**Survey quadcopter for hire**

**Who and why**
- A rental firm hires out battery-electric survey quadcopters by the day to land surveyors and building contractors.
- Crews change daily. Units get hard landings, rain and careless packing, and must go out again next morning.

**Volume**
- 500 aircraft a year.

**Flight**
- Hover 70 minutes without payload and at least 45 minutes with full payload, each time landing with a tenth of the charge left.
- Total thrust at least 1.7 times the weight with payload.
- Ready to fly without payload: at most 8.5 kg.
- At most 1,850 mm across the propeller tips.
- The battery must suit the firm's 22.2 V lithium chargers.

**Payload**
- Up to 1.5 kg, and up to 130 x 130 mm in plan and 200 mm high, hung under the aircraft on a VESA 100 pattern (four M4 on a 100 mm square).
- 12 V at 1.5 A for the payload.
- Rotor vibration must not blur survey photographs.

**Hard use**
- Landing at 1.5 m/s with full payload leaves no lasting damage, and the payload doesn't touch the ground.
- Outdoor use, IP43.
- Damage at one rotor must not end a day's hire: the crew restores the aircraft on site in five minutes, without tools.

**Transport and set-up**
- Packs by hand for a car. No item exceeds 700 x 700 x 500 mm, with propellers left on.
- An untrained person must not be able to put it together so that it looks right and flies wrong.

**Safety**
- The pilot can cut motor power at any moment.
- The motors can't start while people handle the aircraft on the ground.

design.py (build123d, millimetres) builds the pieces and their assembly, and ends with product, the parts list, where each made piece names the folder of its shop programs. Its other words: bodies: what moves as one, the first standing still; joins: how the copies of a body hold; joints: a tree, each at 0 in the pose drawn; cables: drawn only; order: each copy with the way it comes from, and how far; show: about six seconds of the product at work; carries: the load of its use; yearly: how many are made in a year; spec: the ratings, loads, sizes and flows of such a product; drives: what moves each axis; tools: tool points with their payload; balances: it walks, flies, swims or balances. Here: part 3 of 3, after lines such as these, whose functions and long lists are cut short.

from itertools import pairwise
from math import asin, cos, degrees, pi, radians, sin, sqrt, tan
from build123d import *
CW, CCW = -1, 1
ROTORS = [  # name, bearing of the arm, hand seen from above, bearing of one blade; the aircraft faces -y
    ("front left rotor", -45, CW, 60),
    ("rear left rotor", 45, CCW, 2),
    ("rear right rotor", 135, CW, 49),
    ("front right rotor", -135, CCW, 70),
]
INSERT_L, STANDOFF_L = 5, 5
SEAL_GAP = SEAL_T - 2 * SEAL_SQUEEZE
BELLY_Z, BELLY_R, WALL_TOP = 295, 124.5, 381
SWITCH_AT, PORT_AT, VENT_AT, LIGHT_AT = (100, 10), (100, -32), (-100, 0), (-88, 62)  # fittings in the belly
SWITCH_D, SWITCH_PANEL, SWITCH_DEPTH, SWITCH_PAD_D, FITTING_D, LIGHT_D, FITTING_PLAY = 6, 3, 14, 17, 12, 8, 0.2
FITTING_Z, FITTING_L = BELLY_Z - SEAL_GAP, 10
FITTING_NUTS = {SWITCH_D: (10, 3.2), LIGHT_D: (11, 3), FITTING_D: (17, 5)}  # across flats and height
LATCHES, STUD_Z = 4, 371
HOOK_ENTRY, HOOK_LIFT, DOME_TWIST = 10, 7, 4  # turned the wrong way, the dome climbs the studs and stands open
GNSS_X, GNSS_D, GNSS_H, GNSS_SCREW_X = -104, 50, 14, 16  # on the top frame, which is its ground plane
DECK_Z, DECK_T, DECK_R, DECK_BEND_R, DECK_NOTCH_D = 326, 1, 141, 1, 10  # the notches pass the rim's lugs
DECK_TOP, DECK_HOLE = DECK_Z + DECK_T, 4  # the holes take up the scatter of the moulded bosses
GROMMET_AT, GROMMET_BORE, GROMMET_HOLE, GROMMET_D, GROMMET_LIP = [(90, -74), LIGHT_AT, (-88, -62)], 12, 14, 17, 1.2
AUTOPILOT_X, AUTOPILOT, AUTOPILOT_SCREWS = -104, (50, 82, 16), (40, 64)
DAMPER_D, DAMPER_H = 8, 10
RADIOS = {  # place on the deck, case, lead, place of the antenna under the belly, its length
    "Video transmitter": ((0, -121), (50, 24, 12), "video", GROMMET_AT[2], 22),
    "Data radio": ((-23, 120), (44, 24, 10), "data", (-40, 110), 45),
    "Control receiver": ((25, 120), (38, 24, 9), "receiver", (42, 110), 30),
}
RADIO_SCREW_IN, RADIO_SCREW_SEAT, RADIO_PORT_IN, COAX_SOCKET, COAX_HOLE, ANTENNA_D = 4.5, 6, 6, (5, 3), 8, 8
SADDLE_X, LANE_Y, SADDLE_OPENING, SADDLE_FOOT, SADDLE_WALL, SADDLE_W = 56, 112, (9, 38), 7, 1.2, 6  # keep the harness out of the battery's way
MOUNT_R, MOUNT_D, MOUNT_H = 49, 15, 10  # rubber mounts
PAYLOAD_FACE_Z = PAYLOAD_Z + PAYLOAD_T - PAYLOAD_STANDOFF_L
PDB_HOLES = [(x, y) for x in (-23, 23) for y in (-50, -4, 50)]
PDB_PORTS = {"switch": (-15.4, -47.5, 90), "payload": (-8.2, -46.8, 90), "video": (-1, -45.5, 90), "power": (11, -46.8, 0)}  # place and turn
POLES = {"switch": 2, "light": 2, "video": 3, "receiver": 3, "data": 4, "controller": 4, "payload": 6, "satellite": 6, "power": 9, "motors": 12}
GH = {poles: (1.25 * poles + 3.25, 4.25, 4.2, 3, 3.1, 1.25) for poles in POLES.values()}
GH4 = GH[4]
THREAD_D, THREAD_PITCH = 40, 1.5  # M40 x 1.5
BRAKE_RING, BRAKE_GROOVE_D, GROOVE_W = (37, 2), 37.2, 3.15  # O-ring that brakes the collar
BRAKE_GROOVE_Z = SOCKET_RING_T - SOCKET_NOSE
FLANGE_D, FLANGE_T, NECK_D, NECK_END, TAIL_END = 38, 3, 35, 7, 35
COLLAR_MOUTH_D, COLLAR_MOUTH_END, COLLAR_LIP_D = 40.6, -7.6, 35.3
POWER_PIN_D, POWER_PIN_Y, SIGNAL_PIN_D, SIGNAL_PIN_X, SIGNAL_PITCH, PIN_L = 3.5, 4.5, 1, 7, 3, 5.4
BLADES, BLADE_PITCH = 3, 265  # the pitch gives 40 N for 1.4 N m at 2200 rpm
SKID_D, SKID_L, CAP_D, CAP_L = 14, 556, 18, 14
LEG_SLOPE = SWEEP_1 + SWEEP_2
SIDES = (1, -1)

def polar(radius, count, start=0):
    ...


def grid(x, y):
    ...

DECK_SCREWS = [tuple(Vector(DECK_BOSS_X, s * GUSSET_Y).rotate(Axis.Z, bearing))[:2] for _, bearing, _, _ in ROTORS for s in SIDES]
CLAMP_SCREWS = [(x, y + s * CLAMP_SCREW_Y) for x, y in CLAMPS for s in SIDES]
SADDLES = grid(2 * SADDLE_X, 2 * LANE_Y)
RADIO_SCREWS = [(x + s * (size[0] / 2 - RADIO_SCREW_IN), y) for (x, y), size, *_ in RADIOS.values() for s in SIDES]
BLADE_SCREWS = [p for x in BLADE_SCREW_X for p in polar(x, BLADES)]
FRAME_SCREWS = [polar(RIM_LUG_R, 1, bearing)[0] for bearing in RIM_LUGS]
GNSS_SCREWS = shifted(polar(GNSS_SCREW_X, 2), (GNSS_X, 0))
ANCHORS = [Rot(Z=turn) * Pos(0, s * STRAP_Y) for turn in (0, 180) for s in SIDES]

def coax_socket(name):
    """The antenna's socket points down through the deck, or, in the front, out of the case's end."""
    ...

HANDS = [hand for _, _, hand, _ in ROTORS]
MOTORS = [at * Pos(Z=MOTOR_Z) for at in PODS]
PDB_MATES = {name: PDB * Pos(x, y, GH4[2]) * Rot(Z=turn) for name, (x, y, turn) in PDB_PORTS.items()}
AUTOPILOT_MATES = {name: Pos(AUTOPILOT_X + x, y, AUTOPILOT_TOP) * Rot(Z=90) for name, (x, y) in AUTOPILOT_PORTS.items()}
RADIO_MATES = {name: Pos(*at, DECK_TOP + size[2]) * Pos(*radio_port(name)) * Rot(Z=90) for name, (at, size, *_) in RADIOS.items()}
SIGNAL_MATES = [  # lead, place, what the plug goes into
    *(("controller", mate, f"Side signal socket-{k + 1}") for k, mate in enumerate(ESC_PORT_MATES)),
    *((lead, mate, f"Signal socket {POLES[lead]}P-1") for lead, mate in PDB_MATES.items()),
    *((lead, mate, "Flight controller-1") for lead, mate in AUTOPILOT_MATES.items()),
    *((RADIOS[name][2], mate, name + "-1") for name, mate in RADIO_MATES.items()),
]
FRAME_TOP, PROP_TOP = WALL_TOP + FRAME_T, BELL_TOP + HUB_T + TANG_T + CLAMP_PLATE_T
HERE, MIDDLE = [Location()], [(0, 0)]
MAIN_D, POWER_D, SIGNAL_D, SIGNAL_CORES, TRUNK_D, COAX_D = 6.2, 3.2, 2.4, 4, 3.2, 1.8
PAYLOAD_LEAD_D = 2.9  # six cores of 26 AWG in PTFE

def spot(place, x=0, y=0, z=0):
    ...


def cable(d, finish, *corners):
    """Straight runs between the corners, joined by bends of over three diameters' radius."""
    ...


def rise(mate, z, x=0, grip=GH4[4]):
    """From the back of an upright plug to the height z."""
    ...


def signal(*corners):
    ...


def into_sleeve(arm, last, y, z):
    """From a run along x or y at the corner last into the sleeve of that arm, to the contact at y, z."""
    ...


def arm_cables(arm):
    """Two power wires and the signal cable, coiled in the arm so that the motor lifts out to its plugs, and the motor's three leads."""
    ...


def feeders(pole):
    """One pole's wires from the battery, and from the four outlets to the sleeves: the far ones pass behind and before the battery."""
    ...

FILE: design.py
def avionics():
    port, board, radio = AUTOPILOT_MATES, PDB_MATES, RADIO_MATES
    x = {name: mate.position.X for name, mate in (port | {"board " + k: m for k, m in board.items()}).items()}
    contact = [-hand * SIGNAL_PIN_X for hand in HANDS]
    low, high, middle, under, group_pitch = 365.5, 369.5, 355, DECK_Z - 3.2, 3 * GH4[5]
    cables = []
    for arm, way in ((3, -1), (2, 1)):
        dip = (x["motors"], way * 80, low - 5)
        cables.append(signal(*rise(port["motors"], low, 1.5 * way * group_pitch), (x["motors"], way * 56, low), dip, *into_sleeve(arm, dip, 0, contact[arm])))
    for arm, way in ((0, -1), (1, 1)):
        corner = (-66, way * (LANE_Y - 2.5), high)
        cables.append(signal(*rise(port["motors"], high, 0.5 * way * group_pitch), (x["motors"], way * 70, high), corner, *into_sleeve(arm, corner, 0, contact[arm])))
    trunk = [*rise(port["power"], high), (x["power"], -52, high), (x["power"], -82, middle), (-70, -LANE_Y, middle), (70, -LANE_Y, middle), (x["board power"], -84, middle)]
    cables.append(cable(TRUNK_D, "grey rubber", *trunk, *rise(board["power"], middle)[::-1]) | {"cores": POLES["power"]})
    video = rise(radio["Video transmitter"], 350.5)
    cables.append(signal(*rise(board["video"], 350.5), (x["board video"], -88, 350.5), (62, video[0].Y, 350.5), *video[::-1]))
    for name, module, z in (("data", "Data radio", 349), ("receiver", "Control receiver", 353)):
        end = rise(radio[module], z)
        cables.append(signal(*rise(port[name], low), (x[name], 56, low), (x[name], 82, z), (x[name] + 36, end[0].Y, z), *end[::-1]))
    cables.append(signal(*rise(port["light"], low), (*LIGHT_AT, low), (*LIGHT_AT, FITTING_Z + FITTING_L)))
    belly = {}
    for name, (fx, fy), top in (("switch", SWITCH_AT, SWITCH_PANEL + SEAL_GAP + SWITCH_DEPTH), ("payload", PORT_AT, FITTING_L - SEAL_GAP)):
        down = (x["board " + name], GROMMET_AT[0][1])
        belly[name] = [*rise(board[name], 351), (*down, 351), (*down, under - 1), (down[0], -54, under - 1), (fx, fy, under - 1), (fx, fy, BELLY_Z + top)]
    cables += [signal(*belly["switch"]), cable(PAYLOAD_LEAD_D, "grey rubber", *belly["payload"]) | {"cores": POLES["payload"]}]
    puck = Vector(GNSS_X, 0, FRAME_TOP + GNSS_H / 2)
    up = rise(port["satellite"], puck.Z)
    cables.append(signal(*up, puck + (up[1] - puck).normalized() * GNSS_D / 2) | {"cores": POLES["satellite"]})
    for name, (at, _, _, antenna, _) in RADIOS.items():
        start = spot(Pos(*at, DECK_TOP) * coax_socket(name), z=COAX_SOCKET[1])
        way = [(*at, DECK_Z - 12)] if at[1] > 0 else [(antenna[0] + 18, at[1], start.Z), (antenna[0], at[1] + 22, start.Z)]
        cables.append(cable(COAX_D, "#b07a4a plastic", start, *way, (*antenna, way[-1][2]), (*antenna, FITTING_Z + FITTING_L)) | {"cores": 2})
    return cables


# ================================================================ the product
def named(piece, count, first=0):
    return [f"{piece}-{first + k + 1}" for k in range(count)]


def of(arm, piece, count=1, before=0):
    """The copies of a piece that belong to one arm."""
    return named(piece, count, before + arm * count)


def blades_of(arm):
    return of(arm // 2, "Clockwise blade" if HANDS[arm] == CW else "Anticlockwise blade", BLADES)


def put(copies, way=(0, 0, 1), travel=40, **how):
    return {"put": [copies] if isinstance(copies, str) else copies, "from": [round(v, 4) for v in way], "travel": travel, **how}


def group(name, *steps):
    return {"group": name, "steps": list(steps)}


def made(folder, material, finish, **more):
    return {"folder": folder, "material": material, "finish": finish, **more}


def unit(name, finish, grams, **more):
    return {"bought": name, "finish": finish, "grams": grams, **more}


def thread(male, d, pitch, start, end, points=MIDDLE):
    return [{"male": male, "d": d, "pitch": pitch, "from": [x, y, start], "to": [x, y, end]} for x, y in points]


ARM_NAMES = ["Front arm-1", "Rear arm-1", "Rear arm-2", "Front arm-2"]
ARMS = range(len(ROTORS))
BELOW = (0, 0, -1)
OUTWARD = [(cos(radians(bearing)), sin(radians(bearing)), 0) for _, bearing, _, _ in ROTORS]
INWARD = [(-x, -y, 0) for x, y, _ in OUTWARD]
KEY_WAYS = [(0, 0, -hand) for hand in HANDS]
STUD_OUT = [(x, y, 0) for x, y in polar(1, LATCHES)]
LEG_WAYS = [(s * cos(radians(LEG_SLOPE)), 0, -sin(radians(LEG_SLOPE))) for s in SIDES for _ in SIDES]
PLUGS = [(f"Signal plug {POLES[lead]}P-{sum(POLES[other] == POLES[lead] for other, *_ in SIGNAL_MATES[:k + 1])}", host) for k, (lead, _, host) in enumerate(SIGNAL_MATES)]
ARM_PLUGS, BODY_PLUGS = PLUGS[:len(ROTORS)], PLUGS[len(ROTORS):]
BOARD_SOCKETS = ["Battery socket-1", *named("Outlet socket", 4), *(host for _, host in BODY_PLUGS[:len(PDB_PORTS)])]
RADIO_NUTS = named("Clinch nut", len(RADIO_SCREWS))
DECK_INSERTS, LEG_INSERTS = named("Insert", len(DECK_SCREWS)), named("Insert", len(CLAMP_SCREWS), len(DECK_SCREWS))
RIM_INSERTS = named("Insert", len(FRAME_SCREWS), len(DECK_SCREWS) + len(CLAMP_SCREWS))
ESC_SOCKETS = ("Controller socket", "Side signal socket", "Motor socket")
AERIALS = ["Video antenna-1", "Data antenna-1", "Control antenna-1"]
BLACK, YELLOW, ANODISED, ALU = "#17181a paint", "#e3a012 paint", "#1d1e21 anodised aluminium", "aluminium"
NYLON, ALLOY, STRONG, SHEET, STAINLESS = "PA6-GF30", "aluminium 6061-T6", "aluminium 7075-T6", "aluminium 5052-H32", "stainless steel 303"
MOTOR_KIT = "frameless brushless outrunner motor 76 x 8, 36 slots, 42 poles, 160 rpm/V, 22.2 V 500 W"


def arm_joins(k):
    one = lambda piece: of(k, piece)[0]
    pairs = {
        "glue": [(one("Socket"), "Body-1"), (one("Arm receptacle"), one("Socket")), (one("Spigot"), ARM_NAMES[k]), (one("Arm plug"), one("Spigot")),
                 (one("Motor stator"), one("Motor base")), (one("Motor rotor"), one("Motor bell")), (one("Thermal pad"), one("Motor plate")), (one("Pod gasket"), one("Motor plate"))],
        # Plugs hold by their contacts and latches, standoffs are clinched, and the inner rings are a push fit that the end screw clamps
        "press": [(one("Key pin"), one("Spigot")), *zip(of(k, "Lock pin", 2), (one("Socket"), one("Spigot"))), (one("Motor shaft"), one("Motor bell")),
                  (one("Controller plug"), one("Controller socket")), (one("Motor plug"), one("Motor socket")), ARM_PLUGS[k],
                  (of(k, "Bearing outer ring", 2)[0], one("Motor base")), *((c, one("Motor shaft")) for c in of(k, "Bearing inner ring", 2)),
                  *((c, one("Propeller hub")) for c in blades_of(k)), *((c, one("Motor plate")) for c in of(k, "Pod standoff", 4) + of(k, "Standoff", 4, len(PDB_HOLES)))],
        "solder": [(one(piece), one("Speed controller")) for piece in ESC_SOCKETS],
    }
    return [[a, b, how] for how, some in pairs.items() for a, b in some]


def frame_joins():
    pairs = {
        "glue": [("Body rim-1", "Body-1"), ("Dome gasket-1", "Body rim-1"), ("Dome latch-1", "Dome-1"), ("Warning label-1", "Dome-1"), *((c, "Body-1") for c in named("Battery pad", 4)),
                 *((tee, f"Skid-{k // 2 + 1}") for k, tee in enumerate(named("Skid tee", 4))),
                 *((c, f"Leg hoop-{k % 2 + 1}") for piece in ("Skid tee", "Leg bush") for k, c in enumerate(named(piece, 4)))],
        "press": [*((c, "Body-1") for c in DECK_INSERTS + LEG_INSERTS + named("Payload insert", 4)), *((c, "Body rim-1") for c in RIM_INSERTS),
                  *((c, "Payload plate-1") for c in named("Payload standoff", 4)),
                  *((c, "Deck-1") for c in named("Standoff", len(PDB_HOLES)) + RADIO_NUTS), *((cap, f"Skid-{k // 2 + 1}") for k, cap in enumerate(named("Skid cap", 4))),
                  ("Battery plug-1", "Battery socket-1"), *zip(named("Outlet plug", 4), named("Outlet socket", 4)), *BODY_PLUGS],
        "solder": [(c, "Distribution board-1") for c in BOARD_SOCKETS],
        "snap": [("Dome latch-1", c) for c in named("Latch stud", LATCHES)],  # bayonet hooks, which the gasket holds behind their detents
        "tie": [*((c, "Deck-1") for c in named("Strap anchor", len(ANCHORS))), *((strap, "Battery-1") for strap in named("Battery strap", 2))],
        "sew": [*zip(named("Strap anchor", len(ANCHORS)), (f"Battery strap-{k}" for k in (1, 2, 2, 1)))],  # sewn on one side, drawn tight through a ring on the other
    }
    return [[a, b, how] for how, some in pairs.items() for a, b in some]


def rotor_copies(k):
    singles = ["Motor bell", "Motor rotor", "Motor shaft", "Bearing spacer", "Shaft washer", "Shaft screw, thread lock", "Propeller hub", "Clamp plate"]
    return [*(of(k, piece)[0] for piece in singles), *of(k, "Bearing inner ring", 2), *blades_of(k), *of(k, "Balance washer", BLADES),
            *of(k, "Blade screw, thread lock", len(BLADE_SCREWS)), *of(k, "Hub screw, thread lock", 4)]

def body_steps():
    sockets = [step for k in ARMS for step in (
        group(f"socket {k + 1}", put(of(k, "Socket")), put(of(k, "Arm receptacle"), OUTWARD[k], 70), put(of(k, "Collar brake ring"), OUTWARD[k], 20)), put(f"@socket {k + 1}", OUTWARD[k], 70))]
    return [
        put("Body-1"), put(DECK_INSERTS + named("Payload insert", 4), travel=100), put(LEG_INSERTS, BELOW), *sockets, put(named("Lock pin", 2 * len(ROTORS))[::2], BELOW),
        put(["Switch seal-1", *named("Battery pad", 4)], travel=100), put(["Light seal-1", *named("Fitting seal", 2), *named("Antenna seal", len(AERIALS))], BELOW),
        put(["Payload socket-1", "Vent-1", "Status light-1", *AERIALS], BELOW), put([*named("Fitting nut", 2), "Light nut-1", *named("Antenna nut", len(AERIALS))], travel=100),
        put("Arming switch-1", travel=110), put("Switch nut-1", BELOW),
        group("landing gear", put(named("Leg hoop", 2)), *({"put": named("Leg bush", 4)[k::2], "along": f"Leg hoop-{k + 1}"} for k in range(2)),
              *(put(tee, way) for tee, way in zip(named("Skid tee", 4), LEG_WAYS)), put(named("Skid", 2), (0, 1, 0), SKID_L),
              put(named("Skid cap", 4)[0::2], (0, 1, 0)), put(named("Skid cap", 4)[1::2], (0, -1, 0))),
        put("@landing gear", BELOW), put(named("Leg clamp", 4), BELOW), put(named("Clamp screw, thread lock", len(CLAMP_SCREWS)), BELOW),
        put(named("Mount seal", 4), BELOW), put(named("Payload mount, thread lock", 4), BELOW), group("payload plate", put("Payload plate-1"), put(named("Payload standoff", 4))),
        put("@payload plate", BELOW), put(named("Payload screw, thread lock", 4), BELOW),
        group("deck", put("Deck-1"), put(named("Standoff", len(PDB_HOLES)) + RADIO_NUTS, BELOW), put(named("Grommet", len(GROMMET_AT))),
              {"put": named("Strap anchor", len(ANCHORS)), "in_place": "threaded"},
              group("distribution board", put("Distribution board-1"), put(BOARD_SOCKETS)),
              put("@distribution board"), put(named("Board screw, thread lock", len(PDB_HOLES))),
              put(named("Wire saddle", len(SADDLES))), put(named("Module screw, thread lock", len(SADDLES), 4), BELOW),
              put(named("Damper", 4)), put(named("Damper screw, thread lock", 4), BELOW),
              group("flight controller", put("Controller tray-1"), put("Flight controller-1"), put(named("Module screw, thread lock", 4), BELOW)),
              put("@flight controller"), put(named("Damper screw, thread lock", 4, 4))),
        put("@deck", travel=100), put(named("Deck screw, thread lock", len(DECK_SCREWS)), travel=70),
        put([name + "-1" for name in RADIOS], travel=70), put(named("Radio screw, thread lock", len(RADIO_SCREWS)), travel=70),
        put(named("Outlet plug", 4) + [plug for plug, _ in BODY_PLUGS], travel=70),
        *(step for k, (x, y, _) in enumerate(STUD_OUT)
          for step in (put(f"Stud seal-{k + 1}", (-x, -y, 0), 5), put(f"Latch stud-{k + 1}", (-x, -y, 0), 5), put(f"Stud screw, thread lock-{k + 1}", (x, y, 0)))),
        group("rim", put("Body rim-1"), put(RIM_INSERTS)), put("@rim"), put("Dome gasket-1"),
        group("top frame", put("Top frame-1"), put("Satellite receiver-1"), put(named("Antenna screw, nylon patch", len(GNSS_SCREWS)), BELOW)),
        put("@top frame"), put(named("Frame screw, thread lock", len(FRAME_SCREWS))),
    ]


def arm_steps(k):
    n, (lower, upper) = k + 1, zip(of(k, "Bearing outer ring", 2), of(k, "Bearing inner ring", 2))
    return [
        group(f"arm {n}", put(ARM_NAMES[k]),
              group(f"spigot {n}", put(of(k, "Spigot")), put(of(k, "Spigot seal"), INWARD[k], 50), put(of(k, "Key pin"), KEY_WAYS[k], 10),
                    put(of(k, "Arm plug"), INWARD[k]), put(of(k, "Collar"), OUTWARD[k], 60)),
              put(f"@spigot {n}", INWARD[k]), put(of(k, "Lock pin", 2)[1], BELOW),
              group(f"motor {n}", put(of(k, "Motor base")), put(list(lower), BELOW), put(of(k, "Bearing spacer") + of(k, "Wave spring")), put(list(upper)),
                    put(of(k, "Motor stator") + of(k, "Motor winding")),
                    group(f"bell {n}", put(of(k, "Motor bell")), put(of(k, "Motor shaft")), put(of(k, "Motor rotor"), BELOW)), put(f"@bell {n}"),
                    put(of(k, "Shaft washer") + of(k, "Base seal"), BELOW), put(of(k, "Shaft screw, thread lock"), BELOW),
                    group(f"plate {n}", put(of(k, "Motor plate")), put(of(k, "Pod standoff", 4) + of(k, "Standoff", 4, len(PDB_HOLES))), put(of(k, "Lead grommet")), put(of(k, "Pod gasket"), BELOW)),
                    put(f"@plate {n}", BELOW), put(of(k, "Motor screw, thread lock", 4), BELOW), put(of(k, "Thermal pad"), BELOW),
                    group(f"controller {n}", put(of(k, "Speed controller")), put([of(k, piece)[0] for piece in ESC_SOCKETS], BELOW)), put(f"@controller {n}", BELOW),
                    put(of(k, "Board screw, thread lock", 4, len(PDB_HOLES)) + of(k, "Motor plug"), BELOW), put([*of(k, "Controller plug"), ARM_PLUGS[k][0]], INWARD[k], 20)),
              put(of(k, "Drain seal")), put(f"@motor {n}", travel=60), put(of(k, "Pod washer", 4), BELOW, 50), put(of(k, "Pod screw, thread lock", 4), BELOW, 50)),
        put(f"@arm {n}", OUTWARD[k], 80),
        group(f"propeller {n}", put(of(k, "Propeller hub")), put(blades_of(k)), put(of(k, "Clamp plate")), put(of(k, "Balance washer", BLADES)),
              put(of(k, "Blade screw, thread lock", len(BLADE_SCREWS)))),
        put(f"@propeller {n}"), put(of(k, "Hub screw, thread lock", 4)),
    ]


def closing_steps():
    return [
        put("Battery-1", travel=100), {"put": named("Battery strap", 2), "in_place": "tied"}, {"put": ["Battery plug-1"], "path": [[0, 12, 0], [0, 0, 25], [0, -30, 0], [0, 0, 50]]},
        group("dome", put("Dome-1"), put("Warning label-1"), put("Dome latch-1", BELOW)), put("@dome", travel=60, turn={"at": [0, 0, STUD_Z], "axis": [0, 0, 1], "angle": DOME_TWIST}),
    ]


def spin(turns):
    return {name: hand * 360 * turns for name, _, hand, _ in ROTORS}


product = {
    "name": "Survey quadcopter drone",
    "yearly": 500,
    "balances": True,
    "pieces": {
        "Body": made("body", NYLON, BLACK),
        "Body rim": made("body_rim", NYLON, BLACK),
        "Dome gasket": made("dome_gasket", "foam", "black rubber"),
        "Dome": made("dome", "ASA", YELLOW),
        "Dome latch": made("dome_latch", SHEET, ANODISED),
        "Warning label": unit("vinyl label 80 x 0.2, printed NEVER STAND UNDER ITS FLIGHT PATH", "white plastic", 1.3),
        "Latch stud": made("latch_stud", STAINLESS, "stainless steel"),
        "Top frame": made("top_frame", STRONG, ANODISED),
        "Battery pad": made("battery_pad", "foam", "black rubber"),
        "Deck": made("deck", SHEET, ANODISED),
        "Distribution board": made("distribution_board", "FR4", "green plastic"),
        "Controller tray": made("controller_tray", STRONG, ANODISED),
        "Payload plate": made("payload_plate", ALLOY, ANODISED),
        "Leg hoop": made("leg_hoop", "spring steel 51CrV4", BLACK),
        "Leg clamp": made("leg_clamp", ALLOY, ANODISED),
        "Skid tee": made("skid_tee", NYLON, "#26272a plastic"),
        "Skid": made("skid", STRONG, ANODISED),
        "Skid cap": made("skid_cap", "rubber EPDM", "black rubber"),
        "Socket": made("socket", ALLOY, ANODISED, threads=thread(True, THREAD_D, THREAD_PITCH, 0, BRAKE_GROOVE_Z + GROOVE_W)),
        "Spigot": made("spigot", STRONG, ALU),
        "Collar": made("collar", ALLOY, ANODISED, threads=thread(False, THREAD_D, THREAD_PITCH, COLLAR_MOUTH_END, FLANGE_T - GROOVE_W)),
        "Front arm": made("arm", NYLON, YELLOW),
        "Rear arm": made("arm", NYLON, BLACK),
        "Motor plate": made("motor_plate", ALLOY, ANODISED),
        "Pod gasket": made("pod_gasket", "foam", "black rubber"),
        "Thermal pad": made("thermal_pad", "silicone", "#7fa6c9 rubber"),
        "Speed controller": made("speed_controller", "FR4", "green plastic"),
        "Motor base": made("motor_base", ALLOY, ALU),
        "Motor bell": made("motor_bell", STRONG, ANODISED),
        "Motor shaft": made("motor_shaft", "stainless steel 420", "stainless steel"),
        "Bearing spacer": made("bearing_spacer", STAINLESS, "stainless steel"),
        "Shaft washer": made("shaft_washer", "brass C360", "brass"),
        "Propeller hub": made("propeller_hub", STRONG, ANODISED),
        "Clamp plate": made("clamp_plate", STRONG, ANODISED),
        "Clockwise blade": made("clockwise_blade", NYLON, "#232426 plastic"),
        "Anticlockwise blade": made("anticlockwise_blade", NYLON, "#232426 plastic"),
        "Motor stator": unit(MOTOR_KIT, "#5d7a3a paint", 68, material="electrical steel M270-35A"),
        "Motor winding": unit(MOTOR_KIT, "copper", 42, material="copper"),
        "Motor rotor": unit(MOTOR_KIT, "blackened steel", 56),
        "Bearing outer ring": {"bought": "BEARING 688"},
        "Bearing inner ring": {"bought": "BEARING 688"},
        "Battery": unit("lithium battery pack 6S 22.2 V 32 Ah 710 Wh with protection board, 100 A fuse and thermistor", "#3a4a63 plastic", 3200),
        "Battery strap": unit("hook-and-loop strap 20 x 300", "#b3261e plastic", 5, material="fabric"),
        "Strap anchor": unit("webbing tab 20 x 80 with a ring", "#b3261e plastic", 1.5, material="fabric"),
        "Leg bush": unit("flanged rubber bush 8 x 12 x 10, EPDM 70 Shore A", "black rubber", 1.2, material="rubber EPDM"),
        "Wave spring": unit("wave spring washer 12 x 15.8 x 0.15, three waves, free 1.8 high, 15 N at 1", "blackened steel", 0.1, material="spring steel", flexible=True),
        "Lead grommet": unit("cable grommet for three leads of 2, slot 6.5 x 13.5", "black rubber", 0.5, material="rubber"),
        "Flight controller": unit("flight controller 5 V 1.5 W with gyroscopes, accelerometers and barometer", "#34363b plastic", 38,
                                  threads=thread(False, 3, 0.5, 0, INSERT_L + 1, grid(*AUTOPILOT_SCREWS))),
        "Satellite receiver": unit("GNSS receiver with antenna and compass 5 V 0.5 W", "#d8d8d4 plastic", 30, threads=thread(False, 3, 0.5, 0, INSERT_L + 1, polar(GNSS_SCREW_X, 2))),
        "Video transmitter": unit("video transmitter 5.8 GHz 12 V 3 W", "dark grey paint", 26),
        "Data radio": unit("data radio 900 MHz 5 V 1 W", "dark grey paint", 20),
        "Control receiver": unit("control receiver 2.4 GHz 5 V 0.3 W", "dark grey paint", 13),
        **{f"{name} antenna": unit(f"M8 panel stub antenna {band} IP67 with coaxial lead", "black plastic", grams, threads=thread(True, LIGHT_D, 0.75, 0, FITTING_L))
           for name, band, grams in (("Video", "5.8 GHz", 4), ("Data", "900 MHz", 6), ("Control", "2.4 GHz", 5))},
        "Wire saddle": unit("nylon wire saddle 9 x 38, M3 inside", "white plastic", 1.3, threads=thread(False, 3, 0.5, 0, INSERT_L + 1)),
        "Damper": unit("silicone vibration damper 8 x 10, M3 inside at both ends", "#3f7fd0 rubber", 1.5, threads=thread(False, 3, 0.5, 0, 4.5) + thread(False, 3, 0.5, DAMPER_H, DAMPER_H - 4.5)),
        "Payload mount, thread lock": unit("rubber vibration mount 15 x 10, M4 stud and M4 inside", "black rubber", 5,
                                           threads=thread(False, 4, 0.7, 0, 5.5) + thread(True, 4, 0.7, MOUNT_H, MOUNT_H + 6)),
        **{name: {"bought": f"EPDM sealing washer for M{d}", "finish": "black rubber", "material": "rubber EPDM"}
           for name, d in (("Switch seal", SWITCH_D), ("Light seal", LIGHT_D), ("Antenna seal", LIGHT_D), ("Fitting seal", FITTING_D))},
        "Mount seal": {"bought": "EPDM sealing washer 4 x 15 x 1", "finish": "black rubber", "material": "rubber EPDM"},
        "Stud seal": {"bought": "ORING 3x1"},
        "Drain seal": {"bought": "ORING 5x1.5"},
        "Base seal": {"bought": "ORING 17x1"},
        "Grommet": unit("cable grommet 12 in 14", "black rubber", 0.4, material="rubber"),
        "Arming switch": unit("locking toggle switch, one pole, IP67, 28 V 3 A", "black plastic", 5, threads=thread(True, SWITCH_D, 0.75, -SWITCH_PANEL, 5)),
        "Switch nut": unit("nut M6 x 0.75", "stainless steel", 1.4, threads=thread(False, SWITCH_D, 0.75, 0, FITTING_NUTS[SWITCH_D][1])),
        "Payload socket": unit("M12 panel socket, 4 poles, IP67, 12 V 2 A", "black plastic", 6, threads=thread(True, FITTING_D, 1.5, 0, FITTING_L)),
        "Vent": unit("M12 vent plug, bore 7, with stainless gauze of 0.2 mesh, IP44", "black plastic", 2, threads=thread(True, FITTING_D, 1.5, 0, FITTING_L)),
        "Status light": unit("M8 panel LED 5 V 0.1 W IP67", "#30b050 plastic", 2, threads=thread(True, LIGHT_D, 0.75, 0, FITTING_L)),
        "Fitting nut": unit("nylon lock nut M12 x 1.5", "black plastic", 0.8, threads=thread(False, FITTING_D, 1.5, 0, FITTING_NUTS[FITTING_D][1])),
        **{name: unit("nylon lock nut M8 x 0.75", "black plastic", 0.2, threads=thread(False, LIGHT_D, 0.75, 0, FITTING_NUTS[LIGHT_D][1])) for name in ("Light nut", "Antenna nut")},
        "Battery socket": unit("connector XT90PW-M, 90 A peak", "#f2c21b plastic", 8),
        "Battery plug": unit("anti-spark connector XT90-S, 90 A peak", "#f2c21b plastic", 8),
        "Outlet socket": unit("connector XT30UPB-F, 30 A peak", "#f2c21b plastic", 0.9),
        "Outlet plug": unit("connector XT30U-M, 30 A peak", "#f2c21b plastic", 0.8),
        "Controller socket": unit("connector XT30PW-M, 30 A peak", "#f2c21b plastic", 1),
        "Controller plug": unit("connector XT30U-F, 30 A peak", "#f2c21b plastic", 0.9),
        "Motor socket": unit("connector MR30PB-FB, 30 A peak", "#f2c21b plastic", 1),
        "Motor plug": unit("connector MR30-M, 30 A peak", "#f2c21b plastic", 1),
        **{f"Signal socket {POLES[lead]}P": unit(f"latching connector JST BM{POLES[lead]:02}B-GHS-TBT", "white plastic", 0.2) for lead in PDB_PORTS},
        "Side signal socket": unit("latching connector JST SM04B-GHS-TB", "white plastic", 0.2),
        **{f"Signal plug {poles}P": unit(f"latching connector JST GHR-{poles:02}V-S", "white plastic", 0.1) for poles in GH},
        "Arm plug": unit("blind-mate connector, sealed pin insert, 2 x 40 A and 3 signal poles", "black plastic", 7),
        "Arm receptacle": unit("blind-mate connector, insert with floating sockets and a bleed hole, 2 x 40 A and 3 signal poles", "black plastic", 7),
        "Collar brake ring": {"bought": "ORING 37x2"},
        "Spigot seal": {"bought": "ORING 30x1.5"},
        "Key pin": {"bought": "ISO2338 3x5"},
        "Lock pin": {"bought": "ISO2338 3x4"},
        "Insert": {"bought": "INSERT M3x5"},
        "Payload insert": {"bought": "INSERT M4x5"},
        "Clinch nut": {"bought": "CLINCH M3"},
        "Payload standoff": {"bought": "STANDOFF M4x6"},
        "Standoff": {"bought": "STANDOFF M3x5"},
        "Pod standoff": {"bought": "STANDOFF M3x4"},
        **{name: {"bought": "ISO7089 M3", "finish": "stainless steel"} for name in ("Pod washer", "Balance washer")},
        "Antenna screw, nylon patch": {"bought": "ISO7380 M3x6", "finish": "stainless steel"},
        **{f"{name} screw, thread lock": {"bought": size, "finish": "stainless steel"} for name, size in (
            ("Stud", "ISO7380 M3x6"), ("Deck", "ISO7380 M3x6"), ("Board", "ISO7380 M3x6"), ("Module", "ISO7380 M3x6"), ("Damper", "ISO7380 M3x5"), ("Payload", "ISO7380 M4x6"),
            ("Clamp", "ISO4762 M3x12"), ("Pod", "ISO7380 M3x5"), ("Motor", "ISO7380 M4x8"), ("Shaft", "ISO7380 M4x10"), ("Blade", "ISO7380 M3x8"), ("Hub", "ISO7380 M3x10"),
            ("Radio", "ISO7380 M3x10"), ("Frame", "ISO7380 M3x6"))},
    },
    # The arms unplug as their collars are unscrewed, and the dome twists off; locked for flight, they count to the airframe
    "bodies": {"airframe": ["Body-1"], **{ROTORS[k][0]: rotor_copies(k) for k in ARMS}},
    "joins": frame_joins() + [join for k in ARMS for join in arm_joins(k)],
    "joints": [{"name": name, "type": "hinge", "on": "airframe", "moves": name, "at": list(at.position), "axis": [0, 0, 1]} for (name, *_), at in zip(ROTORS, MOTORS)],
    "drives": [{"joint": ROTORS[k][0], "by": of(k, "Motor stator") + of(k, "Motor rotor"), "rated": 0.9, "peak": 1.4, "speed": 13200, "brake": False} for k in ARMS],
    "tools": [{"on": "Payload plate-1", "at": [0, 0, PAYLOAD_FACE_Z], "payload_kg": 1.5}],
    "carries": [{"on": ["Payload plate-1"], "newtons": 15}],
    "cables": [*feeders(1), *feeders(-1), *avionics(), *(c for k in ARMS for c in arm_cables(k))],
    "order": [*body_steps(), *(step for k in ARMS for step in arm_steps(k)), *closing_steps()],
    "show": [{"move": spin(0.5), "seconds": 1.5}, {"move": spin(2.5), "seconds": 1.5, "steady": True}, {"move": spin(8), "seconds": 3, "steady": True}],
    "spec": {
        "grams": 7700,
        "volts": 22.2, "watts": 520, "run_hours": 1.17, "ip": 43, "use": "drone, outdoor", "rpm": 1500,
        "mates": [["Payload plate-1", "VESA 100"]],
        "loads": [{"on": f"Propeller hub-{k + 1}", "newtons": 42, "way": [0, 0, 1]} for k in ARMS],  # peak thrust and 5% more, borne in flight with the feet free
    },
}
